Subject: Six-axis robot arm for our rental fleet

Hello,

We rent robot cells to small metalworking shops for handling and light welding. For these cells we need a floor-standing six-axis industrial arm, about 300 a year.

It must carry 6 kg at the flange and reach 1,444 mm from its vertical axis to the wrist centre, repeating within ±0.1 mm. It should turn at least 150° either way on its foot. The three main axes should reach 120°/s and the three wrist axes 300°/s.

Our floor plates have four M16 anchors on a 286 mm square, and two 12 mm pins 210 mm apart on a line 160 mm beside the centre. Our grippers fit ISO 9409-1-40-4-M6. Our cabinets hold the servo drives and supply three-phase 200 V, 4.6 kW in total, and 24 V for brakes.

The arms move to a new customer every few weeks. Our hoists lift 250 kg and our transport racks are 1.5 m high. An arm may lie unplugged for six months and must still know its position afterwards. Beginners will run it into the ends of its travel at full speed, and that must not break it. The workshops are dusty, with some splashes. Our fitters must be able to change any motor or cable on site with the arm still bolted to its plate.

This is a mid-priced product: cost matters, but so does a long rental life.

We assume you work as others in your trade do, with your own machining, assembly and paint, and outside suppliers for sheet metal, plastics, forgings, welded frames, extrusions, castings, gears and electronics.

Regards,
Fleet purchasing

**Design reasoning**

**1. What the joints must hold**

At full reach the flange is 1,444 − 200 + 102 = 1,346 mm from the shoulder axis. The payload alone asks 6 × 9.81 × 1.346 = 79 Nm there. The arm's own weight brings this to an estimated 394 Nm, so weight beyond the shoulder decides most of what follows. The other cases are a full-speed run into a stop, the lift by hoist, and months without power.

**2. The elbow motor rides at the elbow**

A parallelogram could keep that motor at the shoulder. It would take 11.6 kg of motor and reducer off the elbow, or 11.6 × 9.81 × 0.475 = 54 Nm. But 0.02 mm of wear in a rod joint on a 100 mm crank becomes 0.17 mm at the flange, 871 mm from the elbow, whenever the rod's load changes direction. That is nearly the whole ±0.1 mm band, on arms that get hard use. Axes 1 to 3 therefore each have their own motor and reducer in line.

**3. A short upper arm and a long forearm**

The upper arm is 475 mm. The forearm is 740 mm with a 210 mm offset, so 769 mm from elbow to wrist centre: 200 + 475 + 769 = 1,444 mm. Moving 100 mm from forearm to upper arm would carry the 27 kg elbow (an estimate) 100 mm further out. That adds 26 Nm, and axis 2 has only 18 Nm left.

**4. Cycloidal reducers for axes 1 to 3**

Planetary gearheads are cheaper, but 3 arcmin of backlash is 1.35 mm at 1,546 mm from axis 1, where no weight takes it up. Cycloidal reducers have much less, and their own main bearings carry the links.

| Axis | Needed to hold | Rated | Motor × ratio |
|---|---|---|---|
| 1 | inertia only | 412 Nm | 7.2 × 105 = 756 Nm |
| 2 | 394 Nm (estimate) | 412 Nm | 756 Nm |
| 3 | under 232 Nm | 245 Nm | 3.2 × 107.66 = 345 Nm |
| 4 | 6 Nm from payload | 39 Nm | 1.27 × 50 × 36/28 = 82 Nm |
| 5 | 6 Nm from payload | 18 Nm | 0.32 × 80 = 26 Nm |
| 6 | tool's offset | 7 Nm | 0.32 × 50 = 16 Nm |

Axis 3's figure is an upper bound: 51 Nm of payload, 83 Nm for 11 kg of forearm and wrist taken at the wrist centre, and 98 Nm for 27 kg taken at 0.37 m. The reducers set the ratings, not the motors. Axis 6 holds 6 kg up to 119 mm off its centre. Brakes of 10 Nm hold over 1,000 Nm at axes 1 to 3.

**5. A slim wrist with its motors behind it**

A motor in line with axis 5 would end 27 + 49 + 100 = 176 mm from the centre plane. Instead, two 100 W motors lie across the forearm and drive by toothed belts, and the covers end at 85 mm. Axis 6's drive turns the corner through mitre gears. Strain wave reducers keep axes 4 to 6 small. Axis 4's is hollow and driven by a belt from a motor beside it, so the wrist's cables pass through the middle.

**6. Iron below the elbow, aluminium beyond it**

The upper arm is ductile iron, 118 × 57 mm with 7 mm walls. Picking up 6 kg bends it by a mean of 65 Nm × 475 mm / (170 GPa × 3.8 × 10⁶ mm⁴) = 0.05 mrad, and the flange sinks by about 0.05 mm. Aluminium would give about 0.13 mm. From the elbow on, axis 2's margin matters more, so these castings are A356. The turret is ductile iron because axis 2's front stop loads it with an estimated 160 to 205 MPa, and the base is cast iron.

**7. Cables that can be replaced**

Hollow reducers at axes 2 and 3 would need bores of at least 35 mm for the conduit, and would push the motors off their axes. The conduit passes outside in free loops instead. It can snag, so its loops must still be checked over both joints' whole travel. It opens along its length. At axis 1 the cables roll in a plastic trough, with a half turn of 53 mm radius. Those for motors 3 to 6 end in plugs behind a hatch at the elbow.

**8. Ends of travel**

A 50 mm buffer doesn't fit in axis 1's stop track, which is 12 mm high under the turret's deck. A lug there tips a steel lever, which squeezes buffers lower in the base. This leaves ±170° of travel. Axes 2 and 3 squeeze polyurethane buffers against cast faces, and axis 4 has a small sliding stop. Estimated energies on axes 1 to 3 are 220, 195 and 130 J, and their main buffers take 250, 250 and 140 J.

**9. Lifting by three eyes**

With upper arm and forearm upright the wrist centre would be 970 + 740 = 1,710 mm high, too tall for the rack. With it level the arm is 1,277 mm high, so it travels and is lifted that way. The centre of mass is then an estimated 101 mm ahead of the turret's two eyes, and on those alone the arm would tip with 182 × 9.81 × 0.101 = 180 Nm. A third eye on the elbow housing stops this. Each swivel eye bears 400 kg in any direction.

**10. Position without power**

Two lithium AA cells feed the encoders' turn counters. At about 2.4 Ah each and 0.6 mA they last 4.8 / 0.0006 = 8,000 h, or 11 months.

**Making, at 300 a year**

- Links, axis 4 housing and wrist covers: sand cast, since dies don't pay at this number. They have 1.5° draft as a rule, 3 mm of stock on milled faces and walls mostly of 6 to 8 mm.
- Reducer pilot and the bore that centres the motor plate: cut in one set-up, because together they set the gear mesh.
- Turret lid, flat covers, gland plates, panel and small motor mounts: laser-cut steel sheet. The socket bracket is also bent.
- Motor plates, cable guard, trunnion, tool flange, bevel shaft and spacers: turned.
- Stop block and stop slide: milled from 42CrMo4. The stop lever is cut from S355 plate.
- Cable trough and motor 1's hood: moulded in HDPE. The trough's curved wall and shelf would otherwise take several pieces.
- Bought: motors, reducers, belts, mitre gears, bearings, seals, buffers, eyes and connectors.

**Assembly and service**

1. Fit lever, buffers, trough and harness in the base.
2. Lower the turret with reducer 1, and screw it from below. Fit motor 1.
3. Add reducer 2, upper arm and motor 2, then the elbow housing with reducer 3, and motor 3.
4. Build forearm and wrist on the bench and join them to the elbow with four M8.
5. Feed the harness through, plug it in, and fit covers and eyes.

Motor 1 lifts out once the lid is off. Motors 2 to 4 come off from outside, and motors 5 and 6 from under the wrist covers. The brakes are in the motors, so the arm must be propped before motor 2 or 3 comes off. A prop can slip, so the hoist must also hold the elbow housing by its eye, with the upper arm upright and the forearm level. The eye is then 211 mm ahead of both axes and bears at most 232 / 0.211 = 1,100 N, or 112 kg. The model that follows has neither axis 5's buffers nor the sealing strip under the drum, both asked for below, and mustn't be released without them. The harness is renewed through connector box, side window and lid. Reducer 1 can't be changed on the plate.

**Check against the brief**

- Payload 6 kg: holding it with its centre at the flange isn't shown, since axis 2's 394 Nm is an estimate only 4 % under 412 Nm. The parts beyond the shoulder must be weighed and the moment worked out again before release; moving it at speed is to be tested.
- Reach 1,444 mm: met.
- Repeatability ±0.1 mm: to be tested.
- Turn 150° each way: met, 170°.
- Speed: met by gearing, at least 140°/s on the main axes and 375°/s on the wrist. Motor 2 comes closest to its top speed, at 160 × 105 / 6 = 2,800 of 3,000 rpm.
- Floor plate and gripper: met, to the given sizes, if one of the plate's pins is a diamond pin. Two round ones could jam in the reamed holes, so the buyer must say which they are; if both are round, one hole must become a slot.
- Supply: missed with all motors at full power, as their rated output alone is 1.5 + 1.5 + 1 + 0.4 + 0.1 + 0.1 = 4.6 kW, without losses. The controller must cap the sum, or the buyer allow more; peaks are to be tested. The brakes need 3.5 A at 24 V, which the buyer must confirm.
- Hoist 250 kg: met. The class estimate is 160 kg and the pieces add up to 182 kg; rig for 182 and weigh the first arm.
- Rack 1.5 m: met, 1,277 mm.
- Six months unplugged: met by calculation, with fresh cells.
- Running into the ends: missed on axis 5, which only the controller limits. It needs buffers between forearm and wrist body, sized for full speed; whether they fit in the fork without loss of travel must still be checked. Axis 6 has no end to hit, since no cable passes it and it can turn on freely. To be tested on axes 1 to 4, above all axis 3 and the smaller buffer behind the upper arm. By volume that one takes about 250 × 68 / 98 = 173 J at the front buffer's squeeze, under axis 2's 195 J, so it must grow or be shown to bear a deeper squeeze.
- Dust and splashes: missed at the 3 mm gap between drum and base; elsewhere to be tested. The gap needs a sealing strip with an unbroken track on the base, which the stop lever's well now interrupts. How track and lever can share the base's rim must still be worked out. Reducers 1 to 3 are sealed. Motor 1's cap stands 15 mm above the lid, and dust and water would fall into the drum round it and its encoder plug, so a hood 22 mm high is screwed to the lid over both. Motor 1's heat in the closed drum is to be tested too.
- Motor and cable changes on the plate: to be tested, above all getting motor 4's pulley back into its belt, which is reached only through the end of its pocket.
- Cost: not costed.
- Long rental life: not shown; the hours of reducers and bearings and the harness's bending life must be worked out for the fleet's duty.
- Light welding: open; the model still lacks a path for the torch's hose pack and a spatter guard on the conduit.

Other weak spots: the centre of mass is only about 42 mm inside the foot's front edge, so the slings stay taut until the anchors are tight. A braking lorry could still tip it, so the transport racks must hold the foot by four M16 bolts as well. The controller must also limit axes 1 to 3 together, or the elbow can hit the base.

design.py (build123d, millimetres) builds the pieces and their assembly, and ends with product, the parts list, where each made piece names the folder of its shop programs. Its other words: bodies: what moves as one, the first standing still; joins: how the copies of a body hold; joints: a tree, each at 0 in the pose drawn; couples: gears, screws, belts and cables; cables: drawn only; order: each copy with the way it comes from, and how far; show: about six seconds of the product at work; stands: false if it is held, hung or bolted down; mounted: what a wall, door or bench holds; bends: pressed aside as the other moves; yearly: how many are made in a year; spec: the ratings, loads, sizes and flows of such a product; drives: what moves each axis; tools: tool points with their payload; unit: two parts of one bought reducer or screw; tolerances: datums, sizes and fits that matter, by piece. Part 1 of 5:

FILE: design.py
"""Six-axis industrial robot arm, 6 kg payload, 1,444 mm reach. The arm points to -x; -y is its near side, +y its far side."""

import math
from functools import cache
from typing import NamedTuple

from build123d import *


# ---------------------------------------------------------------- axes
SHOULDER_AHEAD, SHOULDER_HEIGHT = 200, 495
UPPER_ARM, ELBOW_OFFSET, FOREARM, HAND = 475, 210, 740, 102
ELBOW_HEIGHT = SHOULDER_HEIGHT + UPPER_ARM
FOREARM_HEIGHT = ELBOW_HEIGHT + ELBOW_OFFSET

# ---------------------------------------------------------------- shop standards
DRAFT, STOCK, LEAD_IN, SHEET = 1.5, 3, 1, 3
PITCH = {3: 0.5, 4: 0.7, 5: 0.8, 6: 1, 8: 1.25, 10: 1.5, 12: 1.75, 16: 2}
TAP_DRILL = {3: 2.5, 4: 3.3, 5: 4.2, 6: 5, 8: 6.8, 10: 8.5, 12: 10.2, 16: 14}
CLEARANCE = {3: 3.4, 4: 4.5, 5: 5.5, 6: 6.6, 8: 9, 16: 18}
HEAD_D = {3: 5.5, 4: 7, 5: 8.5, 6: 10, 8: 13}
KEY_FLATS = {3: 2.5, 4: 3, 5: 4, 6: 5, 8: 6}
COUNTERBORE = {3: 6, 4: 8, 8: 16}
DRILL_POINT = 140
PILOT_PLAY, FINE_PLAY, BEARING_GRIP = 0.04, 0.02, 0.01  # the play of a spigot, and of one that sets a gear mesh; the interference of a bearing's ring or a locating pin
DOWEL_D, DOWEL_LENGTH, DOWEL_DEPTH = 6, 16, 9
SLOT_TRAVEL, SLOT_PLAY, SLOT_DEPTH = 1.5, 0.03, 8  # of a dowel in its slot
NOTCH_WIDTH, NOTCH_LENGTH = 5, 10  # each axis is at zero when a 5 mm key drops into its two notches
ZERO_PAD, ZERO_LUG = (18, 9), 22  # the width and height of the pads that carry those notches; the length of the one on top of the shoulder barrel
CORD, GROOVE_WIDTH, GROOVE_DEPTH = 2, 3, 1.5  # O-rings


def polar(radius, angle):
    return radius * math.cos(math.radians(angle)), radius * math.sin(math.radians(angle))


def heading(spot):
    return math.degrees(math.atan2(spot[1], spot[0]))


def ring(count, circle, start=0):
    """Evenly spaced places on a pitch circle."""
    return tuple(polar(circle / 2, start + 360 * k / count) for k in range(count))


def grid(xs, ys):
    return tuple((x, y) for x in xs for y in ys)


class Bolts(NamedTuple):
    """A set of screws: thread, length, the thickness under their heads, and their places on the joint face."""
    d: int
    length: float
    grip: float
    spots: tuple

    @property
    def thread_depth(self):
        return round(self.length - self.grip + 2 * PITCH[self.d], 1)

    @property
    def drill_depth(self):
        return round(self.thread_depth + 2 * PITCH[self.d], 1)


# ---------------------------------------------------------------- drives of axes 1 to 3; z runs from the reducer's output face to the motor
class Cycloidal(NamedTuple):
    ratio: float
    flange_d: float
    pilot_d: float
    output_d: float
    length: float
    seat_z: float  # the case flange's face that lies on the housing
    plate_z: float  # the housing's face that takes the motor plate
    case: Bolts
    output: Bolts
    dowel: tuple


CASE_Z, FLANGE_Z, CASE_PILOT, OUTPUT_PILOT, HUB_WEB = 9, 16, 24, 7, 18
BIG = Cycloidal(105, 159, 136, 118, 65, 36, 103, Bolts(6, 35, 20, ring(16, 148, 11.25)), Bolts(8, 30, HUB_WEB, ring(12, 96, 15)), polar(48, 0))  # size 42N
SMALL = Cycloidal(107.66, 133, 113, 94, 62, 34, 113, Bolts(5, 30, 18, ring(16, 123, 11.25)), Bolts(8, 30, HUB_WEB, ring(10, 74, 18)), polar(37, 0))  # size 25N
FLANGE_ROOM, CAST_FLANGE_ROOM = 5, 8  # round the case flange, on diameter
OUTPUT_ORING, CASE_ORING_AT = 50, 4.5  # the case's O-ring lies so far up its pilot
GREASE_PLUG = Bolts(16, 10, 0, ((0, 0),))  # the inlet of grease rooms 2 and 3, which leads to the middle of the output
VENT_PLUG, VENT_Z, RELIEF_R = Bolts(10, 10, 0, ((0, 0),)), 68, 84  # each room's outlet, behind the reducer
ACCESS_HOLE, CAP_GRIP = 24, 0.2  # over each plug that lies behind a hub cover
BULKHEAD, BULKHEAD_BORE, GREASE_HOLE, GREASE_HOLES = (27, 20), 64, 7, ring(12, 92)  # so far before the motor plate; bored in line with the reducer's pilot
PLATE_D, PLATE_T, SPIGOT_D, SPIGOT_LENGTH = 184, 14, BIG.pilot_d, 8
PLATE_NOSE, PLATE_PLAY = (BULKHEAD_BORE + BEARING_GRIP, 28), 0.12  # the nose centres the plate in the bulkhead; the spigot only seals, and has this play
PLATE_BORE, PLATE_GROOVE, PLATE_ORING = 46, (-5, -2), 133
PLATE_BOLTS = Bolts(6, 25, PLATE_T, tuple(polar(80, side + turn) for side in (0, 90, 180, 270) for turn in (-15, 15)))
SEAL_BORE, SEAL_D, SEAL_WIDTH, SEAL_GRIP = 40, 52, 7, 0.2  # radial shaft seal 40 x 52 x 7, with its rubber's oversize
GEAR_SLEEVE, GEAR_END, GEAR_STEM_D, GEAR_BOLT = (8, 61), 103, 22, Bolts(6, 60, 49, ((0, 0),))  # from the motor's flange
GEAR_SEAL = (11, 6.7, 1)  # bonded washer under that screw's head; it keeps the grease out of the motor


class Servo(NamedTuple):
    frame: float
    length: float
    flange: float
    pilot_d: float
    pilot: float
    shaft_d: float
    shaft: float
    brake: float
    cap: float
    bolts: Bolts


SERVO_1500 = Servo(130, 202, 12, 110, 6, 22, 55, 35, 42, Bolts(8, 25, 12, ring(4, 145, 45)))
SERVO_1000 = SERVO_1500._replace(length=182)
SERVO_400 = Servo(60, 116, 6, 50, 3, 14, 26, 28, 22, Bolts(4, 10, 6, ring(4, 70, 45)))
SERVO_100 = Servo(40, 100, 6, 30, 2.5, 8, 25, 28, 20, Bolts(4, 10, 6, ring(2, 46, 45)))
CAP_FLATS, CAP_CORNER = 100, 0.24  # the encoder cap of the large servos
POWER_PLUG_AT, ENCODER_PLUG_AT = 68, 22  # from the flange, from the end
POWER_PLUG, ENCODER_PLUG = (37, 84, 148), (28, 68, 128)  # diameter, foot and outlet above the motor's axis
LOW_PLUG = (*POWER_PLUG[:2], 122)  # motor 1's power plug, which comes off inside the drum
PLUG_NOSE, PLUG_THREAD = 34, 12
SMALL_PLUG, SMALL_PLUG_HEIGHT, SMALL_RECEPTACLE, PLUG_BARB = (16, 10), 7, (13, 7), 0.4  # on motors 4 to 6
KEY_WIDTH, KEY_LENGTH, KEY_AT, KEY_IN_SHAFT, KEY_IN_HUB = 6, 36, 32, 3.5, 2.8  # DIN 6885 A


# ---------------------------------------------------------------- stops of axes 1 to 3: polyurethane buffers that are squeezed end-on against cast faces
class Buffer(NamedTuple):
    d: float
    height: float
    stud: Bolts


STOP_BUFFER = Buffer(50, 50, Bolts(10, 25, 0, ((0, 0),)))  # takes some 250 J at 25 kN, squeezed by two fifths
ELBOW_BUFFER = Buffer(40, 50, Bolts(8, 10, 0, ((0, 0),)))  # takes some 140 J at 15 kN
REAR_BUFFER = Buffer(38, 60, ELBOW_BUFFER.stud)  # behind the upper arm
SWING_RANGE, SHOULDER_RANGE, ELBOW_RANGE, OVERRUN = 170, (-85, 155), (-155, 80), 1  # each stop but the rear buffer is met so many degrees past its range
# Axis 1: a lug under the turret tips a lever in the base, between two buffers. Each hangs in a slot of its jamb, and comes out toward the connector box.
LEVER_X, LEVER_PIVOT_Z, LEVER_BUFFER_Z, LEVER_TOP, LEVER_T, LEVER_SWING = 148, 40, 100, 158, 20, 17
LEVER_FOOT, LEVER_BODY, LEVER_NOSE, LEVER_KNEES = 24, (124, 166), (147, 162), (58, 88, 108, 131)  # x of body and nose; z where its width changes
LEVER_PIN, LEVER_PLAY = (12, 62), 0.1
PIN_HEAD, PIN_GROOVE_AT, PIN_CLIP = (18, 4), 56.3, (9, 18.5, 1.1)  # of the lever's pin; its clip is DIN 6799
LUG_BLEND = 3.5  # the lug is cast in one with deck and skirt
CLEVIS, CLEVIS_HEIGHT, CLEVIS_GAP, CLEVIS_FLOOR_Z = (56, 30), 56, 25, 25
JAMB_Y, JAMB_T, JAMB_WIDTH, JAMB_CORNER, WELL_END = LEVER_T / 2 + STOP_BUFFER.height, 14, 52, 26, 168
PASSAGE, PASSAGE_CORNER, WELL_CORNER = (164, 55), 14, 14  # under the jambs; on either side of the lever it passes the harness's plugs
STUD_SLOT, NUT_ROOM, BUFFER_NUT = 11, (26, 40), (16, 8.4)  # in each jamb: the slot's width; the width and height of the room for nut and spanner
# Axes 2 and 3: the shank meets each buffer so far from the joint.
FRONT_STOP_ARM, FRONT_STOP_Y, FRONT_STOP_TAIL = 155, 108, 66
FRONT_RIB_T, FRONT_RIB_R, FRONT_RIB_Z, FRONT_RIB_SPAN = 12, 143, 298, (100, 162)  # inside the drum, a level rib and an upright one cross behind that buffer
ELBOW_STOP_ARM, ELBOW_STOP_Y, ELBOW_LUG, ELBOW_LUG_TOP, ELBOW_RIB = 108, 102, (44, 42), 18, 16  # each lug goes on inside as a rib from wall to wall


# ---------------------------------------------------------------- harness hoses and their clips
class Hose(NamedTuple):
    """A hose and its P-clip; reach runs from the clip's screw to the hose's middle."""
    d: float
    reach: float
    width: float
    wall: float
    bolt: Bolts

    @property
    def height(self):
        """Of the hose's middle over its clip's seat."""
        return self.d / 2 + self.wall


CLIP_BOLT = Bolts(6, 12, 2, ((0, 0),))
LOOP_HOSE, ARM_HOSE, WRIST_HOSE = Hose(38, 32, 15, 3, CLIP_BOLT), Hose(34.5, 30, 15, 3, CLIP_BOLT), Hose(16, 16, 12, 1.5, Bolts(4, 10, 2, ((0, 0),)))
HOSE_HOLE, HOSE_FLANGE, HOSE_BOLTS = 42, (76, 50), Bolts(5, 20, 5, grid((0,), (-30, 30)))  # the hole passes the plugs one by one
HOSE_NECK, HOSE_SLEEVE = (42, 25), (40, 7)

# ---------------------------------------------------------------- lifting eyes: two on the turret and one on the elbow housing, round the centre of mass
# The robot, 182 kg, is lifted with every axis at zero, brakes on and no tool, always by all three eyes from one hook:
# legs of 2,000 to the turret and of 1,220 to the elbow housing. They stay taut until the foot is bolted down.
EYE_BOLT = Bolts(10, 15, 0, ((0, 0),))  # its ring turns toward the hook, and bears 400 kg in any direction
RING_BORE, RING_WIRE, RING_Z, RING_PLAY = 25, 8.5, 22, 0.1
EYE_FOOT, EYE_NECK, EYE_HEAD = (25, 2), (13, 7), (17, 10)  # the bolt's diameters, and the heights at which they end

# ---------------------------------------------------------------- base
FOOT, FOOT_CORNER, FOOT_T = 356, 34, 22
ANCHORS = Bolts(16, 80, 30, grid((-143, 143), (-143, 143)))  # the bolts belong to the site
ANCHOR_SEAT_D = 32
LOCATING_D, LOCATING_SPOTS = 12, grid((-105, 105), (160,))  # reamed, for a round and a diamond pin in the floor plate
BASE_R, BASE_HEIGHT, BASE_WALL, TROUGH_FLOOR = 169, 147, 8, 14
SWING_Z, PEDESTAL_R, PEDESTAL_HOLLOW_R = 55, 71, 57  # the pedestal carries the output of reducer 1
BOX_FRONT, BOX_REAR, BOX_WIDTH, BOX_HEIGHT, BOX_WALL, DUCT_HEIGHT = 184, 290, 220, 185, 12, 144
DUCT_WALL = 9  # the roof of the duct, and the sides of duct and box under the rim
WINDOW_WIDTH, WINDOW_HEIGHT, WINDOW_Z = 172, 128, 92  # in the box's rear wall
BOX_MIDDLE = (BOX_FRONT + BOX_REAR) / 2
BOX_COVER, BOX_COVER_BOLTS = (102, 214), Bolts(5, 12, SHEET, grid((-28, 28), (-100, 100)))
PANEL_SIZE, PANEL_T = (206, 164), 4
PANEL_BOLTS = Bolts(5, 12, PANEL_T, grid((-70, 0, 70), (-72, 72)))
# A window in the drum's far side reaches the harness's loop, the lever's clip and both grease plugs of reducer 1.
SERVICE_Y, SERVICE_Z, SERVICE_WINDOW, SERVICE_COVER, SERVICE_RIM = 170, 85, (104, 92), (140, 120), 5
SERVICE_BOLTS, GREASE_Z, ZERO_1_AT = Bolts(5, 12, SHEET, grid((-61, 61), (-45, 45))), 46, 155
EARTH_BOSS_AT, EARTH_BOSS = (250, -76), (14, 6)  # on the box's floor
# The harness rolls in a spring sleeve: clockwise along the trough's floor, up through a half turn, and back under the turret's deck.
LOOP_R, LOOP_TOP, LOOP_ENTRY_Y, LOOP_ENTRY_R, LOOP_TURN_AT, BASE_CLIP_X = 118, 142, -40, 50, -128, 202
TROUGH_R, TROUGH_WALL, TROUGH_KERB, TROUGH_TOP, TROUGH_DRAFT = (93, 139), 3, 20, 148, 1
TROUGH_GAP = (-39, 109)  # at its floor it is open between these angles, for harness, lever and service window
SHUT_OFF = 4  # the ends of gap and shelf lean so far, since the mould's halves shut on each other there
SHELF_Z, SHELF_R, SHELF_SPAN = 122, (99, 125), (TROUGH_GAP[0] + 3, 64)  # carries the upper leg over the stop lever, where the half turn never comes
TROUGH_BOLTS, TROUGH_TAB = Bolts(5, 12, TROUGH_WALL, tuple(polar(87, angle) for angle in (120, 215, 310))), 12

# ---------------------------------------------------------------- turret
DRUM_R, DRUM_BOTTOM, DRUM_TOP, DRUM_WALL = 178, 150, 356, 7
DECK_Z, DECK_T, DRIVE_BOSS_R, DECK_COVE = 162, 11, 92, 30  # the drum goes on below its deck as a skirt
DECK_HOLES = Bolts(6, 0, DECK_T, tuple(polar(150, angle) for angle in (-100, -50, 50, 95)))  # they drain the drum, and take the milling fixture's screws
RIM_R, RIM_DEPTH, RIM_EDGE = 160, 16, -100  # the ledge under the lid
LID_FRONT = ((-90, 190), (-98, 0), (-96, -36), (-57, -100), (-18, -190))  # its edge round the root of the neck
LID_BOLTS = Bolts(5, 12, SHEET, (*(polar(169, a) for a in (-92, -45, 0, 45, 92, 116)), (-47, -96)))
KEYHOLE_R, KEYHOLE_WIDTH, KEYHOLE_END = 62, 38, 148
HOOD_WALL, HOOD_HEIGHT, HOOD_FLANGE = 3, 22, 14  # over motor 1's cap and encoder plug; the flange is measured from the inside of the wall
HOOD_BOLTS = Bolts(4, 10, HOOD_WALL, tuple((x, side * y) for x, y in ((-49.5, 49.5), (43, 70), (135.5, 49.5)) for side in (-1, 1)))
EYE_AT, BOSS_R, EYE_BOSS_DEPTH, EYE_BLEND = (-35, 199), 20, 70, 12
EYES = EYE_BOLT._replace(spots=(EYE_AT, (EYE_AT[0], -EYE_AT[1])))
BUFFER_AT, BUFFER_BOSS_DEPTH = (155, 113), 36
BARREL_R, BARREL_FACE, MOUTH_R = 105, 60, 94
MOUTH_CURVE = ((-68, 110), (-141, 40), (-166, -60))  # (y, z) of the barrel's near edge, from the shoulder axis
NECK_LEAN, NECK_NEAR, NECK_FAR, NECK_WALL, NECK_EDGE_NEAR, NECK_EDGE_FAR, BLEND = 48, -167, 56, 7, 28, 10, 16
NECK_FAR_WALL = 14  # the wall under the upper arm takes the front stop's blow
NECK_GUSSET, NECK_GUSSET_Y = ((-168, 306, 8), (-140, 306), (-112, 352), (-122, 384, 10), (-196, 374, 14)), 76  # joins that wall to rim and boss
NECK_OUTLINE = ((-80, -68, 30), (58, -134, 110), (335, -104, 36), (335, -12, 36), (126, -22, 35))  # along and across it, with corner radii
NECK_FLARE, NECK_STRAIGHT = ((62, 100, 40),), ((-20, -2, 40), (-80, -2, 30))  # how its rear side goes on into the barrel
RAMP_AT, DECK_SLOT, DECK_SLOT_SPAN, DECK_CLIP_R, DECK_CLIP_AT = -35, 44, (-27, 5), 118, 25  # the loop rises through the deck to its clip
MOUTH_WINDOW, MOUTH_WINDOW_R, MOUTH_WINDOW_AT = (46, 70), 20, (-194, -108)  # lets motor 2's cables into the neck
OUTLET_AT, OUTLET_FACE = (-92, 245), 174  # the harness leaves the drum's far side
BUSH_GRIP = 0.8  # on the radius, as the grommet sits in a cored hole

# ---------------------------------------------------------------- upper arm
OUTPUT_Y = 69  # the output faces of reducers 2 and 3
HUB_NEAR, HUB_PARTING, HUB_FAR, HUB_TOP_R, HUB_OPENING, HUB_RIM, ARM_WALL = OUTPUT_Y - OUTPUT_PILOT, 92, 144, 78, 116, 9, 7
SHOULDER_HUB_R, ELBOW_HUB_R = 103, 97
HUB_FILLET = 5  # inside the hubs
SHANK_WIDTH, SHANK_NEAR, SHANK_FAR, SHANK_EDGE = 118, 80, 137, 9
HUB_COVER_D, HUB_COVER_BOLTS = 146, Bolts(5, 12, SHEET, ring(6, 132))
CLIP_PAD, CLIP_PAD_AT = (80, 22), 190  # on the shank's far side, so far from each joint

# ---------------------------------------------------------------- elbow housing; x and z from the elbow axis
HOUSING_NEAR, HOUSING_PARTING, HOUSING_FAR, HOUSING_WALL, HOUSING_EDGE = -60, 40, 58, 7, 10
HOUSING_FRONT, HOUSING_REAR, HOUSING_BOTTOM = -225, 103, 135
HOUSING_BROW, HOUSING_CREST, HOUSING_CROWN = (-320, 254), (-196, 294), (-8, 304)  # the top line; brow and knee lie ahead of the front face, which cuts them off
HOUSING_BEVEL, ROOM_BROW, ROOM_KNEE = ((50, 290), 246), 275, 100  # the top rear corner: where its bevel starts, and its height at the rear
CROWN_PAD, CROWN_PAD_AT = (56, 24), (10, 295)  # the flat seat for a user's fittings
WEB_NEAR, WEB_KNEE, WEB_FOOT, WEB_REAR, RIB_NEAR = -28, (-278, 168), (-58, -72), 74, 26
ELBOW_BARREL_R, FRONT_WALL, FRONT_OPENING = 98, 24, 80
EYE_PAD_R, EYE_PAD_BLEND, EYE_PAD_Y, EYE_PAD_AT = 16, 3, 66, (HOUSING_FRONT + 14, ELBOW_OFFSET)  # the third lifting eye is screwed into the front wall from the far side
GLAND_PLATES, GLAND_PLATE, GLAND_PITCH, GLAND_HOLE, PAD = ((-28, 225), (25, 225)), (44, 100), 46, 32, 2  # the holes pass the leads' sockets
GLAND_THREAD = 16
GLAND_BOLTS = Bolts(4, 12, 4, grid((0,), (-43, 43)))
HATCH_AT, HATCH, HATCH_RIM = (-65, 236), (190, 80), 14  # on the far side
HATCH_BOLTS, HATCH_INLET = Bolts(5, 12, SHEET, grid((-75, 0, 75), (-47, 47))), (-70, 0)
# Behind the hatch cover a bracket holds one socket for each lead of motors 3 to 6; x runs from the harness's inlet, and depth from the cover.
BRACKET_T, BRACKET_WIDTH, BRACKET_FOOT, BRACKET_DEPTH, BRACKET_CORNER = SHEET, 74, (-24, 123), 98, 8
TAB_DEPTH, TAB, TAB_SLIT, TAB_SCREW = 86, (26, 29), 3, (17, -14)  # the leg's lower corner is bent back, for the clip of the wrist's leads
HATCH_EARTH_AT, HATCH_EARTH_SCREW = (70, -24), 16  # a stud through cover and bracket
HATCH_STUD = (HATCH_INLET[0] + HATCH_EARTH_AT[0], HATCH_INLET[1] - HATCH_EARTH_AT[1])  # as it lies on the cover


class Connector(NamedTuple):
    """A round socket that goes into its plate from the rear and is held by a nut, and its plug; diameters and lengths."""
    thread: int
    nose: float
    engaged: float
    body: tuple
    nut: tuple
    plug: tuple


M12, M23 = Connector(12, 12, 8, (15, 20), (15, 3), (15, 42)), Connector(23, 20, 12, (26, 22), (27, 4), (28, 75))  # both with 1 mm pitch
SOCKET_PLAY, SOCKET_FLAT = 0.3, 1  # a flat in each hole keeps its socket from turning
LEAD_SOCKETS = ((M23, (36, 16)), *((M12, spot) for spot in ((87, 5), (68, -22), (87, 26), (24, -22), (65, 26), (46, -24), (65, 4))))  # depth and rise

# ---------------------------------------------------------------- axis 4; z runs forward from the elbow housing's front face, x to the near side
NOSE_FLANGE, NOSE_FLANGE_T, NOSE_ROOT_R, NOSE_TIP_R, NOSE_LENGTH = (118, 148), 36, 67, 62, 79
NOSE_BOLTS = Bolts(8, 30, 16, grid((-42, 42), (-63, 63)))
NOSE_DOWELS = ((-38, 44), (38, 44))
NOSE_HOLE_AT, NOSE_SLOT_AT = (NOSE_DOWELS[0][0], -NOSE_DOWELS[0][1]), (NOSE_DOWELS[1][0] - NOSE_DOWELS[0][0], 0)  # seen from behind; the slot from the hole
MOTOR_4_AT, EAR, EAR_T = (94, 12), (80, 90), 34
BELT_ROOM_R, BELT_ROOM_WIDTH, BELT_ROOM_DEPTH, NOSE_BORE, NOSE_OPENING = 45, 58, 26, 114, 66
ROLL_SEAT, ROLL_CASE_D, ROLL_FLANGE_D, ROLL_FLANGE_Z, ROLL_FACE, ROLL_PILOT_D, ROLL_PILOT = 36, 85, 110, 62, 80, 90, 3  # strain wave size 25
ROLL_RATIO = 50
ROLL_SHAFT_D, ROLL_SHAFT_BORE, ROLL_SHAFT_END, ROLL_BORE = 38, 29, 5, 40
ROLL_CASE_BOLTS = Bolts(4, 16, ROLL_SEAT - BELT_ROOM_DEPTH, ring(16, 77, 11.25))
ROLL_OUTPUT_BOLTS = Bolts(4, 30, ROLL_FACE - ROLL_FLANGE_Z, ring(12, 102, 15))
# Axis 4: a block on the reducer's flange meets a slide, which runs in a curved, greased pocket of the housing between two polyurethane bars.
BLOCK_R, BLOCK_SPAN, BLOCK_WIDTH, BLOCK_FOOT, DOG_ANGLE, DOG_HEIGHT = 51, 15, 11, 7, 3.5, 8
BLOCK_BOLTS = Bolts(4, 12, 3, tuple(polar(BLOCK_R, side * BLOCK_SPAN) for side in (-1, 1)))
NOSE_FLOOR, STOP_PIN, STOP_PIN_DEPTH = 46, (5, 30), 5  # the pin goes on into the forearm, and clocks it
ROLL_RANGE, SLIDE_SWING, SLIDE_PLAY = 170, 15, 0.2
POCKET_R, POCKET_SPAN, POCKET_DEPTH, POCKET_CORNER = (49, 64), 56, 30, 3.2  # each span is half an angle
SLIDE_SPANS, SLIDE_HEIGHT = (18, 9, 180 - ROLL_RANGE - OVERRUN - DOG_ANGLE), 54  # of foot, stem and nose
STOP_PAD = (13, 20, 38)  # takes some 25 J at 180 N m, squeezed by two fifths; the pocket leaves it room to bulge
GUARD_D, GUARD_BORE, GUARD_FLANGE, GUARD_LENGTH, GUARD_MOUTH = 26, 22, (62, 3), 84, (1.5, 6)  # both its mouths are flared
GUARD_BOLTS = Bolts(3, 8, GUARD_FLANGE[1], ring(3, 52, 90))
MOUNT_4_T, MOUNT_5_T, TENSION = 5, 4, 3  # slotted motor mounts
MOUNT_4, MOUNT_4_BOLTS = (63, 84), Bolts(4, 12, MOUNT_4_T, grid((-18, 18), (-36, 36)))

# ---------------------------------------------------------------- forearm; x from the wrist centre toward the elbow
ROOT_X = FOREARM + HOUSING_FRONT - ROLL_FACE
TUBE = ((ROOT_X, 60), (417, 58), (394, 48), (372, 43), (335, 45), (280, 47))  # x and radius
TUBE_WALL, ROOT_WALL_LENGTH, ROOT_BORE = 6, 22, 74
FORK_R, FORK_LENGTH, FORK_SIDE, CHEEK_Y, CROTCH_X, FORK_WALL = 52, 262, 60, 42, 98, 6
BAY, BAY_CORNER, BAY_X, BAY_Y, BAY_WINDOW = (128, 79), 7, 169, 50, (112, 56)  # the recess of the motor mounts on each side
CAST_BAY = [side - 4 for side in BAY]
MOTOR_5_X, MOTOR_6_X = 137.5, 200
LEAD_POST_X, LEAD_POST_D = 256, 16  # carries the clip of the wrist's leads; a port of its size in the far wall lets the driver in
MOUNT_5, MOUNT_5_BOLTS = (56, 77), Bolts(4, 12, MOUNT_5_T, grid((-16, 16), (-33.5, 33.5)))
COVER_BOLTS = Bolts(4, 16, 6, (*grid((55, 167), (-44, 44)), (304, 0)))
COVER_NOTCHES = (-90, 90, -90, 90, 0)  # the way in which each screw's recess opens
COVER_ROWS = ((-STOCK, 50.8, 262), (7, 49.5, 256), (15, 46, 236), (21, 40, 212), (25, 30, 202))  # height, radius, length
COVER_ROOM_ROWS = ((-STOCK, 37, 230), (4, 36, 226), (12, 34, 212), (18, 29, 203), (21, 22, 199))


# ---------------------------------------------------------------- axes 5 and 6; z runs from the reducer's output face to its input shaft
class StrainWave(NamedTuple):
    ratio: float
    output_d: float
    case_d: float
    flange_d: float
    flange_z: float
    cap_d: float
    cap_z: float
    shoulder_z: float
    shaft_z: float
    case: Bolts
    output: Bolts
    dowels: tuple


PITCH_WAVE = StrainWave(80, 38, 63, 79, 22, 46, 31, 32, 49, Bolts(4, 12, 6, ring(6, 71, 30)), Bolts(4, 12, 6, ring(6, 27)), ring(2, 27, 90))  # size 17
TURN_WAVE = StrainWave(50, 47, 53, 68, 28, 44, 42, 55, 69, Bolts(3, 16, 8, ring(8, 61, 22.5)), Bolts(3, 16, 10, ring(8, 40, 22.5)), ((-20, 0),))  # size 14
WAVE_DOWEL, WAVE_DOWEL_DEPTH = (4, 11), 6  # diamond pins, and their holes in the reducers' outputs
DIAMOND, DIAMOND_SHANK = (3.4, 6), 5.3  # the diagonals of the rhomb to which a pin's head is relieved, and the length of its shank
WAVE_SHAFT_D, WAVE_PILOT, FLAT, FLAT_LENGTH = 8, 2, 0.5, 6
PITCH_Y, TURN_Z = 27, -84  # their output faces, from the wrist centre
WRIST_R, WRIST_NEAR, WRIST_BORE, WRIST_END, WRIST_CLEARING = 31, -38, 36, -94, 67
WRIST_OUTLINE = ((0, -8), (24, -8), (38.5, -37, 6), (38.5, WRIST_END - STOCK), (0, WRIST_END - STOCK))  # radius and z
WRIST_COLLAR = ((-26, 24, 24, 22), (-42, 42, 39.5, 20), (-63, 42, 39.5, 20), (-70, 36, 36, 33))  # z, half length, half width, corner radius
GEAR_PLUG = Bolts(6, 6, 0, ((0, 0),))  # one on each side of the mitre gears' room, to fill and to drain it
SUPPORT = (55, 72, 9)  # ball bearing 6811
JOURNAL_D, SUPPORT_SEAT_D, SUPPORT_FLOAT = SUPPORT[0] + BEARING_GRIP, SUPPORT[1] + FINE_PLAY, 1.5  # the outer ring slides, as reducer 5 locates the axis
SUPPORT_Y, SUPPORT_SHOULDER_D, TRUNNION_FLANGE, TRUNNION_NOSE_Y = -46, 67, (60, 4), -31
TRUNNION_BOLTS = Bolts(4, 30, 21, ring(4, 46, 45))
SHAFT_BEARING, BEVEL_SHAFT = (8, 19, 6), (15, 76)  # ball bearing 698
BEVEL_FIT, BEVEL_RELIEF = (-0.002, 0.004), (1, 0.2)  # the journal is ground to j5; width and depth of the wheel's relief at the collar
TRUNNION_BORE, BEVEL_SEAL_AT = 16, 1  # takes a shaft seal 8 x 16 x 7, so far behind the inner bearing
SHIM = (14, 8.1, 1)  # a pack behind each mitre gear, made up to set its mounting distance
MITRE_MODULE, MITRE_TEETH, MITRE_FACE, MITRE_BACK, MITRE_HUB_D, MITRE_SCREW_Z, MITRE_BACKLASH = 1.5, 20, 7, 28, 22, 23.5, 0.1
FLANGE_BORE, FLANGE_PIN_DEPTH = 16, 7
FLANGE_DISC_D, FLANGE_BOSS_D = 67, 50
FLANGE_RECESS, FLANGE_HOLES, FLANGE_PIN = (25, 6), Bolts(6, 8, 0, ring(4, 40, 45)), polar(20, 0)  # ISO 9409-1-40-4-M6, its face


# ---------------------------------------------------------------- HTD 5M belt drives
class Pulley(NamedTuple):
    teeth: int
    bore: float
    width: float
    hub_d: float
    hub: float
    screw: int

    @property
    def radius(self):
        return round(self.teeth * BELT_PITCH / (2 * math.pi) - PITCH_LINE, 2)

    @property
    def screw_z(self):
        """From the middle of the teeth."""
        return -self.width / 2 - RIM_T - self.hub / 2


BELT_PITCH, PITCH_LINE, BELT_BACK, RIM_T, RIM_HEIGHT = 5, 0.57, 1.7, 1, 2.5
TOOTH_R, TOOTH_DEPTH, TOOTH_FLARE, TOOTH_TIP_R = 1.6, 2.2, 6, 0.5
WRIST_PULLEY, MOTOR_4_PULLEY, ROLL_PULLEY = Pulley(20, 8, 11, 20, 5, 3), Pulley(28, 14, 14, 26, 6, 4), Pulley(36, 38, 14, 50, 6, 4)
SPACER, SPACER_BORE = (11, 2), 8.1
WRIST_BELT_Y, WRIST_BELT_WIDTH, ROLL_BELT_Z, ROLL_BELT_WIDTH = 72.5, 9, 14, 12
WRIST_SCREW_Y, ROLL_SCREW_Z = WRIST_BELT_Y + WRIST_PULLEY.screw_z, ROLL_BELT_Z - ROLL_PULLEY.screw_z

# ---------------------------------------------------------------- connector panel and battery board
SOCKET, SOCKET_CUTOUT, SOCKET_INSERT, SOCKET_SPOTS = (43, 113, 28), (35, 86), 20, ((-42, 0), (42, 0))  # heavy-duty bulkhead housing, size 16B
SOCKET_BOLTS = Bolts(4, 10, 5, grid((-16, 16), (-51.5, 51.5)))
SOCKET_THREADS = tuple((x + u, y + v) for x, y in SOCKET_SPOTS for u, v in SOCKET_BOLTS.spots)
BOARD, BOARD_CORNER, BOARD_T, STANDOFF, STANDOFF_D = (70, 110), 3, 1.6, 10, 4.2
BOARD_PLUG_AT, BOARD_PINS, BOARD_PITCH, CELL_ROWS, HOLDER_PLUS = (0, -40), 14, 2.5, (32, 10), -26
BOARD_PIN_SPOTS = tuple((BOARD_PLUG_AT[0] + BOARD_PITCH * (k - (BOARD_PINS - 1) / 2), BOARD_PLUG_AT[1]) for k in range(BOARD_PINS))
HOLDER_HOLES = tuple((HOLDER_PLUS + x, row + y) for row in CELL_ROWS for x, y in ((2.75, 6), (49.2, -6)))  # AA cell holders
BOARD_BOLTS = Bolts(3, 8, BOARD_T, grid((-30, 30), (-50, 50)))
EARTH_AT, EARTH_STUD, LUG_T, EARTH_WASHER = (0, -40), (5, 12), 1, (10, 5.3, 0.5)
EARTH_BOLT = Bolts(*EARTH_STUD, LUG_T + EARTH_WASHER[2], ((0, 0),))  # in a casting

# ---------------------------------------------------------------- cables
CABLE_BEND, HOSE_BEND, EARTH_WIRE, BATTERY_WIRE = 55, 120, 4, 1.4
BOOT_D, BOOT_STATIONS = 15, 2  # the sleeve over the last bend of motor 2's power cable
POWER_CABLE = 7.5  # toward motors 1 to 3: 4 x 1.5 + 2 x 0.25 mm2
THICK_LEADS = {(2, 0): 10}  # motor 3's power lead lies still, outside the housing, and has a thick sheath
# Each strand: (motor, encoder or not), diameter, place in the sleeve of axis 1, place in the conduit up the arm. The thickest lie near the loop's neutral axis.
# With the two earth wires they fill 41 % of the sleeve and 38 % of the conduit, and none touches another.
STRANDS = (((0, 0), POWER_CABLE, (-11.5, 0), None), ((0, 1), 6, (-6.3, -12.5), None), ((1, 0), POWER_CABLE, (10, 1.5), None), ((1, 1), 6, (11.5, -6), None),
           ((2, 0), POWER_CABLE, (0, 0), (0, 0)), ((2, 1), 6, (0, -9), (0, -9)), ((3, 0), 7, (0, 9.5), (0, 9.5)), ((3, 1), 5, (-5.8, -6.5), (-5.8, -7)),
           ((4, 0), 6, (-7, 8.3), (-7, 8)), ((4, 1), 5, (5.8, -6.5), (7, -6)), ((5, 0), 6, (7, 8.3), (7, 8)), ((5, 1), 5, (-11.6, -8.7), (-9.5, -2)))
EARTH_STRANDS = (((12.7, 7.9), (10.5, 3)), ((-12.7, 7.9), (-10.5, 3)))  # to the upper arm, to the hatch cover
BOX_SPLIT = (3, -9.5)  # in the connector box the power cables and the encoder cables go on as two bundles, about these heights in the sleeve
WRIST_STRANDS = {(4, 0): (0, -3.3), (4, 1): (-5.2, 0), (5, 0): (0, 3.3), (5, 1): (5.2, 0)}  # places in the braid through axis 4
LEAD_GLANDS = (2, 3, 1, 0)  # the glands through which the power and encoder leads of motors 3 and 4 leave the housing
BATTERY_PITCH, BATTERY_GATHER = 1.6, 24  # the board's wires are gathered in two rows, so far under it


# ================================================================ frames
def near(y, x=0, z=0):
    """A face at y that looks to the near side."""
    return Plane((x, y, z), x_dir=(1, 0, 0), z_dir=(0, -1, 0))


def far(y, x=0, z=0):
    """A face at y that looks to the far side."""
    return Plane((x, y, z), x_dir=(1, 0, 0), z_dir=(0, 1, 0))


def level(z, x=0, y=0):
    return Plane((x, y, z), x_dir=(1, 0, 0), z_dir=(0, 0, 1))


def back(plane, z=0):
    """The face z along a plane's normal that looks the other way."""
    return Plane(plane.offset(z).origin, x_dir=plane.x_dir, z_dir=-plane.z_dir)


def on(plane, spot):
    """The plane with its origin moved to a spot on it."""
    return Plane(plane.from_local_coords(spot), x_dir=plane.x_dir, z_dir=plane.z_dir)


def spun(plane, angle):
    return Plane(plane.location * Rot(0, 0, angle))


def upright(angle, radius, z):
    """A face that looks away from axis 1."""
    return Plane((*polar(radius, angle), z), x_dir=(0, 0, 1), z_dir=(*polar(1, angle), 0))


def buffer_seat(joint, angle, side, arm, y, size):
    """Faces the shank when that points from the joint at this angle from +x; side: +1 if the buffer lies counterclockwise of it. Its x runs along y."""
    along, across = Vector(1, 0, 0).rotate(Axis.Y, -angle), Vector(0, 0, side).rotate(Axis.Y, -angle)
    return Plane(Vector(joint[0], y, joint[1]) + along * arm + across * (SHANK_WIDTH / 2 + size.height), x_dir=(0, 1, 0), z_dir=-across)


class Notch(NamedTuple):
    """Half of an axis's zero mark: it lies under a face, from a radius outward along the face's x."""
    face: Plane
    radius: float
    depth: float


SWING = level(SWING_Z)  # base and turret are drawn about axis 1 at the floor
SHOULDER = near(OUTPUT_Y, -SHOULDER_AHEAD, SHOULDER_HEIGHT)
NECK = Plane((-SHOULDER_AHEAD, 0, SHOULDER_HEIGHT), x_dir=(polar(1, NECK_LEAN)[0], 0, -polar(1, NECK_LEAN)[1]), z_dir=(0, -1, 0))
ELBOW = near(OUTPUT_Y)  # in the elbow housing
ARM_ENDS = ((near(OUTPUT_Y), BIG, SHOULDER_HUB_R), (near(OUTPUT_Y, z=UPPER_ARM), SMALL, ELBOW_HUB_R))  # in the upper arm
HOUSING_FACE = Plane((HOUSING_FRONT, 0, ELBOW_OFFSET), x_dir=(0, -1, 0), z_dir=(-1, 0, 0))
ROOT = Plane((ROOT_X, 0, 0), x_dir=(0, -1, 0), z_dir=(1, 0, 0))  # in the forearm
PITCH_AXIS, TURN_AXIS = far(PITCH_Y), level(TURN_Z)  # in the forearm and the wrist body
FLANGE_FACE = back(Plane.XY, -HAND - TURN_Z)  # in the tool flange
PANEL = Plane((BOX_REAR, 0, WINDOW_Z), x_dir=(0, 1, 0), z_dir=(1, 0, 0))
BOX_TOP = level(BOX_HEIGHT, BOX_MIDDLE)
RIM, OUTLET = level(DRUM_TOP), far(OUTLET_FACE, *OUTLET_AT)
LEVER = Plane((LEVER_X, LEVER_T / 2, LEVER_PIVOT_Z), x_dir=(1, 0, 0), z_dir=(0, -1, 0))
JAMB_SEATS = (near(JAMB_Y, LEVER_X, LEVER_BUFFER_Z), far(-JAMB_Y, LEVER_X, LEVER_BUFFER_Z))
PIVOT, CLEVIS_FLOOR = upright(0, LEVER_X + CLEVIS[0] / 2, LEVER_PIVOT_Z), level(CLEVIS_FLOOR_Z, LEVER_X)
FRONT_STOP = buffer_seat((-SHOULDER_AHEAD, SHOULDER_HEIGHT), 90 + SHOULDER_RANGE[1] + OVERRUN, 1, FRONT_STOP_ARM, FRONT_STOP_Y, STOP_BUFFER)
ELBOW_STOPS = tuple(buffer_seat((0, 0), 270 - limit + side * OVERRUN, side, ELBOW_STOP_ARM, ELBOW_STOP_Y, ELBOW_BUFFER) for limit, side in zip(ELBOW_RANGE, (1, -1)))
BASE_CLIP, EARTH_SEAT = spun(level(TROUGH_FLOOR, BASE_CLIP_X, LOOP_ENTRY_Y - LOOP_HOSE.reach), 90), level(TROUGH_FLOOR + EARTH_BOSS[1], *EARTH_BOSS_AT)
DECK_CLIP = spun(level(DECK_Z + DECK_T, *polar(DECK_CLIP_R + LOOP_HOSE.reach, DECK_CLIP_AT)), DECK_CLIP_AT + 180)
CLIP_PADS = tuple(far(HUB_FAR, 0, z) for z in (CLIP_PAD_AT, UPPER_ARM - CLIP_PAD_AT))  # in the upper arm
ARM_CLIPS, ARM_EARTH = tuple(on(pad, (-ARM_HOSE.reach, 0)) for pad in CLIP_PADS), on(CLIP_PADS[0], (ARM_HOSE.reach, 0))
SERVICE, GREASE_INLET = far(SERVICE_Y, 0, SERVICE_Z), upright(90, PEDESTAL_R, GREASE_Z)
VENTS = (upright(90, DRIVE_BOSS_R, SWING_Z + VENT_Z), level(SHOULDER_HEIGHT + BARREL_R, -SHOULDER_AHEAD, OUTPUT_Y - VENT_Z))
ELBOW_VENT = back(level(1 - ELBOW_BARREL_R, 0, OUTPUT_Y - VENT_Z))
HATCH_FACE, EYE_PAD = far(BARREL_FACE, *HATCH_AT), far(EYE_PAD_Y, *EYE_PAD_AT)
BRACKET_LEG, TAB_CLIP = upright(0, BRACKET_FOOT[1], 0), spun(level(TAB_DEPTH, BRACKET_FOOT[1] + TAB_SCREW[0], TAB_SCREW[1]), -90)  # in the socket bracket
GLAND_FACES = tuple(near(HOUSING_NEAR - PAD, *at) for at in GLAND_PLATES)
GLAND_SPOTS = grid((0,), (GLAND_PITCH / 2, -GLAND_PITCH / 2))
MOUNT_4_FACE = back(level(0, *MOTOR_4_AT))  # in the housing of axis 4
BAYS = (far(BAY_Y, MOTOR_5_X), near(-BAY_Y, MOTOR_6_X))
SIDES = (far(FORK_SIDE), near(-FORK_SIDE))
LEAD_POST = spun(far(-WRIST_HOSE.height, LEAD_POST_X), -90)
TRUNNION_FACE, GEAR_PORTS = near(WRIST_NEAR), tuple(upright(angle, WRIST_R, 0) for angle in (0, 180))
SLIDE, MOVING_BLOCK = spun(Plane.XY, -90), spun(back(Plane.XY, ROLL_FLANGE_Z), -90)  # in the housing of axis 4
STOP_PIN_AT = polar(BLOCK_R, -90)  # on the forearm's root
# The zero marks, each pair on the link that stands and on the link that turns
ZERO_1 = (Notch(spun(level(BASE_HEIGHT), ZERO_1_AT), BASE_R, 6), Notch(spun(back(level(DRUM_BOTTOM)), -ZERO_1_AT), BASE_R, 6))
ZERO_2 = (Notch(spun(back(SHOULDER, CASE_Z), -90), BARREL_R + 1, 8), Notch(spun(ARM_ENDS[0][0].offset(OUTPUT_PILOT), 90), BARREL_R + 1, 8))
ZERO_3 = (Notch(spun(ARM_ENDS[1][0].offset(OUTPUT_PILOT), -115), ELBOW_BARREL_R + 1, 8), Notch(spun(back(ELBOW, CASE_Z), 115), ELBOW_BARREL_R + 1, 8))
ZERO_4 = (Notch(spun(level(NOSE_LENGTH), -90), ROLL_FLANGE_D / 2, 6), Notch(spun(ROOT, 90), ROLL_FLANGE_D / 2, 6))
ZERO_5 = (Notch(spun(SIDES[0], 90), FORK_R - 6, FORK_SIDE - CHEEK_Y), Notch(spun(far(WRIST_COLLAR[1][2]), 90), FORK_R - 6, 2))
ZERO_6 = (Notch(back(level(WRIST_END)), FLANGE_BOSS_D / 2 + 2, 3), Notch(FLANGE_FACE.offset(-FLANGE_RECESS[1]), FLANGE_BOSS_D / 2 + 2, 5))


# ================================================================ common features
def turned(points, plane=Plane.XY):
    """A solid of revolution about the plane's normal, from (radius, height) corners; a third number rounds that corner."""
    with BuildPart() as solid:
        revolve(outline(points, Plane.XZ), Axis.Z)
    return plane.location * solid.part


def outline(points, plane=Plane.XY):
    """A polygon; a third number at a corner is its radius."""
    with BuildSketch() as sketch:
        Polygon(*(point[:2] for point in points), align=None)
        for x, y, radius in (point for point in points if len(point) > 2 and point[2]):
            fillet(sketch.vertices().sort_by_distance((x, y, 0))[0], radius)
    face = sketch.face()
    return plane.location * (face if face.normal_at().Z > 0 else -face)


def rounded(size, radius, at=(0, 0)):
    with BuildSketch() as sketch:
        with Locations(at):
            RectangleRounded(*size, radius)
    return sketch.face()


def stadium(radius, length):
    """A slot that runs from the origin along x."""
    with BuildSketch() as sketch:
        with Locations((length / 2, 0)):
            SlotCenterToCenter(length, 2 * radius)
    return sketch.face()


def rod(d, start, end, plane=Plane.XY):
    return Solid.make_cylinder(d / 2, abs(end - start), plane.offset(min(start, end)))

def drafted(face, plane, above, below=0, edge_above=0, edge_below=0, draft=DRAFT):
    """A cast body that is widest on the plane, its parting, and tapers away from it, with rounded end edges."""
    with BuildPart() as body:
        if below:
            extrude(face, below, taper=draft)
            mirror(about=Plane.XY, mode=Mode.REPLACE)
        extrude(face, above, taper=draft)
        for end, radius in ((-1, edge_above), (0, edge_below)):
            if radius:
                fillet(body.faces().sort_by(Axis.Z)[end].edges(), radius)
    return plane.location * body.part


def each(solid, plane, spots):
    return [on(plane, spot).location * solid for spot in spots]


def tapped(bolts, plane, through=0):
    """Tapped holes under a face: blind, with the tap drill's end, or through a thickness."""
    r, core = bolts.d / 2, TAP_DRILL[bolts.d] / 2
    tip = bolts.drill_depth + core / math.tan(math.radians(DRILL_POINT / 2))
    blind = ((0, 0), (r, 0), (r, -bolts.thread_depth), (core, -bolts.thread_depth), (core, -bolts.drill_depth), (0, -tip))
    return each(rod(bolts.d, -through, 0) if through else turned(blind), plane, bolts.spots)


def cleared(bolts, plane, sunk=0):
    """Clearance holes above a joint face, with counterbores of that depth."""
    holes = each(rod(CLEARANCE[bolts.d], 0, bolts.grip), plane, bolts.spots)
    return holes + (each(rod(COUNTERBORE[bolts.d], bolts.grip, bolts.grip + sunk), plane, bolts.spots) if sunk else [])


def dowel_holes(plane, spots, depth=DOWEL_DEPTH, d=DOWEL_D):
    """Reamed, with room for the reamer's lead."""
    r, drilled = d / 2, round(d - 0.2, 1) / 2
    return each(turned(((0, 0), (r, 0), (r, -depth), (drilled, -depth), (drilled, -depth - 1), (0, -depth - 1 - d / 6))), plane, spots)


def slot_outline(spot, d=DOWEL_D):
    """It points to the origin, so that its dowel only clocks what a pilot or another dowel has centred."""
    with BuildSketch() as sketch:
        with Locations(spot):
            SlotCenterToCenter(SLOT_TRAVEL, d + SLOT_PLAY, rotation=heading(spot))
    return sketch.face()


def dowel_slot(plane, spot, d=DOWEL_D, depth=SLOT_DEPTH):
    return drafted(slot_outline(spot, d), plane.offset(-depth), depth, draft=0)


def arc_slot(radius, span, width):
    """A round-ended slot along a circle about the origin, between two angles."""
    with BuildSketch() as sketch:
        SlotArc(CenterArc((0, 0), radius, span[0], span[1] - span[0], mode=Mode.PRIVATE), width)
    face = sketch.face()
    return face if face.normal_at().Z > 0 else -face


def ring_piece(radii, span, corner=0):
    """Part of a flat ring about the origin, with radial ends at two angles."""
    inner, outer = ([polar(radius, angle) for angle in (span[0], sum(span) / 2, span[1])] for radius in radii)
    with BuildSketch() as sketch:
        with BuildLine():
            ThreePointArc(*outer)
            ThreePointArc(*inner)
            Line(inner[0], outer[0])
            Line(inner[2], outer[2])
        make_face()
        if corner:
            fillet(sketch.vertices(), corner)
    face = sketch.face()
    return face if face.normal_at().Z > 0 else -face


def notch_outline(notch):
    return Pos(notch.radius + NOTCH_WIDTH / 2, 0) * stadium(NOTCH_WIDTH / 2, NOTCH_LENGTH)


def zero_notch(notch):
    return drafted(notch_outline(notch), notch.face.offset(-notch.depth), notch.depth, draft=0)


def zero_pad(notch, inside=6):
    """The outline of the pad round a notch; it reaches so far into its casting."""
    width, height = ZERO_PAD
    return rounded((height + inside, width), 3, (notch.radius - 1 + (height - inside) / 2, 0))


def bore(d, depth, plane, lead=LEAD_IN):
    """A bore under a face, with its lead-in chamfer."""
    return turned(((0, 0), (d / 2 + lead, 0), (d / 2, -lead), (d / 2, -depth), (0, -depth)), plane)


def groove(oring, plane):
    """A face groove for an O-ring of that bore."""
    inner = oring / 2 - (GROOVE_WIDTH - CORD) / 2
    return turned(((inner, 0), (inner + GROOVE_WIDTH, 0), (inner + GROOVE_WIDTH, -GROOVE_DEPTH), (inner, -GROOVE_DEPTH)), plane)


def cast_pilot(drive, plane):
    """The recess for a reducer's output as it is moulded."""
    return turned(((0, STOCK), (drive.output_d / 2 - STOCK, STOCK, 2), (drive.output_d / 2 - STOCK + 0.5, OUTPUT_PILOT + 2 * STOCK), (0, OUTPUT_PILOT + 2 * STOCK)),
                  plane)


def output_seat(drive, plane):
    """What a link needs on a cycloidal reducer's output: pilot, O-ring groove, dowel slot and screw holes."""
    seat = back(plane)
    return [bore(drive.output_d, OUTPUT_PILOT, plane.offset(OUTPUT_PILOT)), groove(OUTPUT_ORING, plane), dowel_slot(plane, drive.dowel),
            *cleared(drive.output, seat, sunk=STOCK)]


def case_seat(drive, plane):
    """What a housing needs for a cycloidal reducer's case and for the motor plate behind it."""
    seat, plate = back(plane, drive.seat_z), plane.offset(drive.plate_z)
    return [rod(drive.flange_d + FLANGE_ROOM, 0, drive.seat_z, plane), bore(drive.pilot_d, CASE_PILOT + 1, seat), *tapped(drive.case, seat),
            bore(SPIGOT_D, SPIGOT_LENGTH + 2, plate), *tapped(PLATE_BOLTS, plate), bore(BULKHEAD_BORE, BULKHEAD[0] - BULKHEAD[1], plate.offset(-BULKHEAD[1]), 0.5),
            *each(rod(GREASE_HOLE, -BULKHEAD[0], -BULKHEAD[1]), plate, GREASE_HOLES)]


def drive_room(drive, plane, start):
    """The core of such a housing: both bores with their stock, the grease room, and the hole in the bulkhead."""
    mouth, pilot, spigot, seat = (drive.flange_d + CAST_FLANGE_ROOM) / 2, drive.pilot_d / 2 - STOCK, SPIGOT_D / 2 - STOCK, drive.seat_z - STOCK
    room, hole, end, (front, rear) = drive.seat_z + CASE_PILOT, BULKHEAD_BORE / 2 - STOCK, drive.plate_z + STOCK, (drive.plate_z - z for z in BULKHEAD)
    return turned(((0, start), (mouth, start), (mouth, seat, 2), (pilot, seat), (pilot, room), (RELIEF_R, room, 5), (RELIEF_R, front, 5), (hole, front), (hole, rear),
                   (spigot, rear, 4), (spigot, end), (0, end)), plane)


# ================================================================ castings: each is its skin as moulded, less its core, less what is machined
def drum_hollow():
    """The ring-shaped room round the pedestal."""
    inner, top, pedestal = BASE_R - BASE_WALL, BASE_HEIGHT + STOCK, SWING_Z + OUTPUT_PILOT + STOCK
    return turned(((0, top), (inner - 2, top), (inner - 5.5, TROUGH_FLOOR, 8), (PEDESTAL_R + 2, TROUGH_FLOOR, 8), (PEDESTAL_R, pedestal), (0, pedestal)))


def jambs():
    """One behind each buffer of axis 1; they reach to the duct's floor, roof and sides."""
    (inner, outer), roof, length = (LEVER_X + side * JAMB_WIDTH / 2 for side in (-1, 1)), DUCT_HEIGHT - DUCT_WALL, BOX_WIDTH / 2 - DUCT_WALL - JAMB_Y
    side = outline(((inner, TROUGH_FLOOR), (outer, TROUGH_FLOOR), (outer, roof), (inner, roof, JAMB_CORNER)))
    return [drafted(side, near(y), length, draft=0) for y in (-JAMB_Y, JAMB_Y + length)]


def clevis():
    """The two cheeks that hold the lever's pin, with stock on their inner faces."""
    cheek = (CLEVIS[0] - CLEVIS_GAP) / 2 + STOCK
    return [drafted(rounded((cheek, CLEVIS[1]), 3, (LEVER_X + side * (CLEVIS[0] - cheek) / 2, 0)), level(TROUGH_FLOOR), CLEVIS_HEIGHT - TROUGH_FLOOR,
                    edge_above=2, draft=1.1) for side in (-1, 1)]


@cache
def base_skin():
    top, floor = BASE_HEIGHT + STOCK, level(-STOCK)
    with BuildPart() as base:
        add(drafted(rounded((FOOT, FOOT), FOOT_CORNER), floor, FOOT_T + STOCK, edge_above=3))
        add(each(turned(((0, 0), (ANCHOR_SEAT_D / 2 + 2, 0), (ANCHOR_SEAT_D / 2, ANCHORS.grip + STOCK), (0, ANCHORS.grip + STOCK))), Plane.XY, ANCHORS.spots))
        add(turned(((0, 0), (BASE_R + 4, 0), (BASE_R + 4, FOOT_T - 1), (BASE_R, FOOT_T + 4, 6), (BASE_R - 2.5, top), (0, top))))
        add(drafted(rounded((BOX_REAR - 80, BOX_WIDTH + 2), 14, (BOX_REAR / 2 + 40, 0)), floor, DUCT_HEIGHT + STOCK, edge_above=6))
        add(drafted(rounded((BOX_REAR - BOX_FRONT + 11, BOX_WIDTH + 6), 14, (BOX_MIDDLE + 0.3, 0)), floor, BOX_HEIGHT + 2 * STOCK, draft=1.1))
        add(drafted(zero_pad(ZERO_1[0], 10), ZERO_1[0].face.offset(-STOCK - BASE_HEIGHT), top + STOCK, draft=1.1))
        add(drafted(rounded((SERVICE_COVER[0] + 2 * SERVICE_RIM, 60), 3, (0, SERVICE_Y + 2 * STOCK - 30)), floor, top + STOCK, draft=1.1))
        add([drum_hollow(), cast_pilot(BIG, SWING)], mode=Mode.SUBTRACT)
        add([*jambs(), *clevis()])
    return base.part
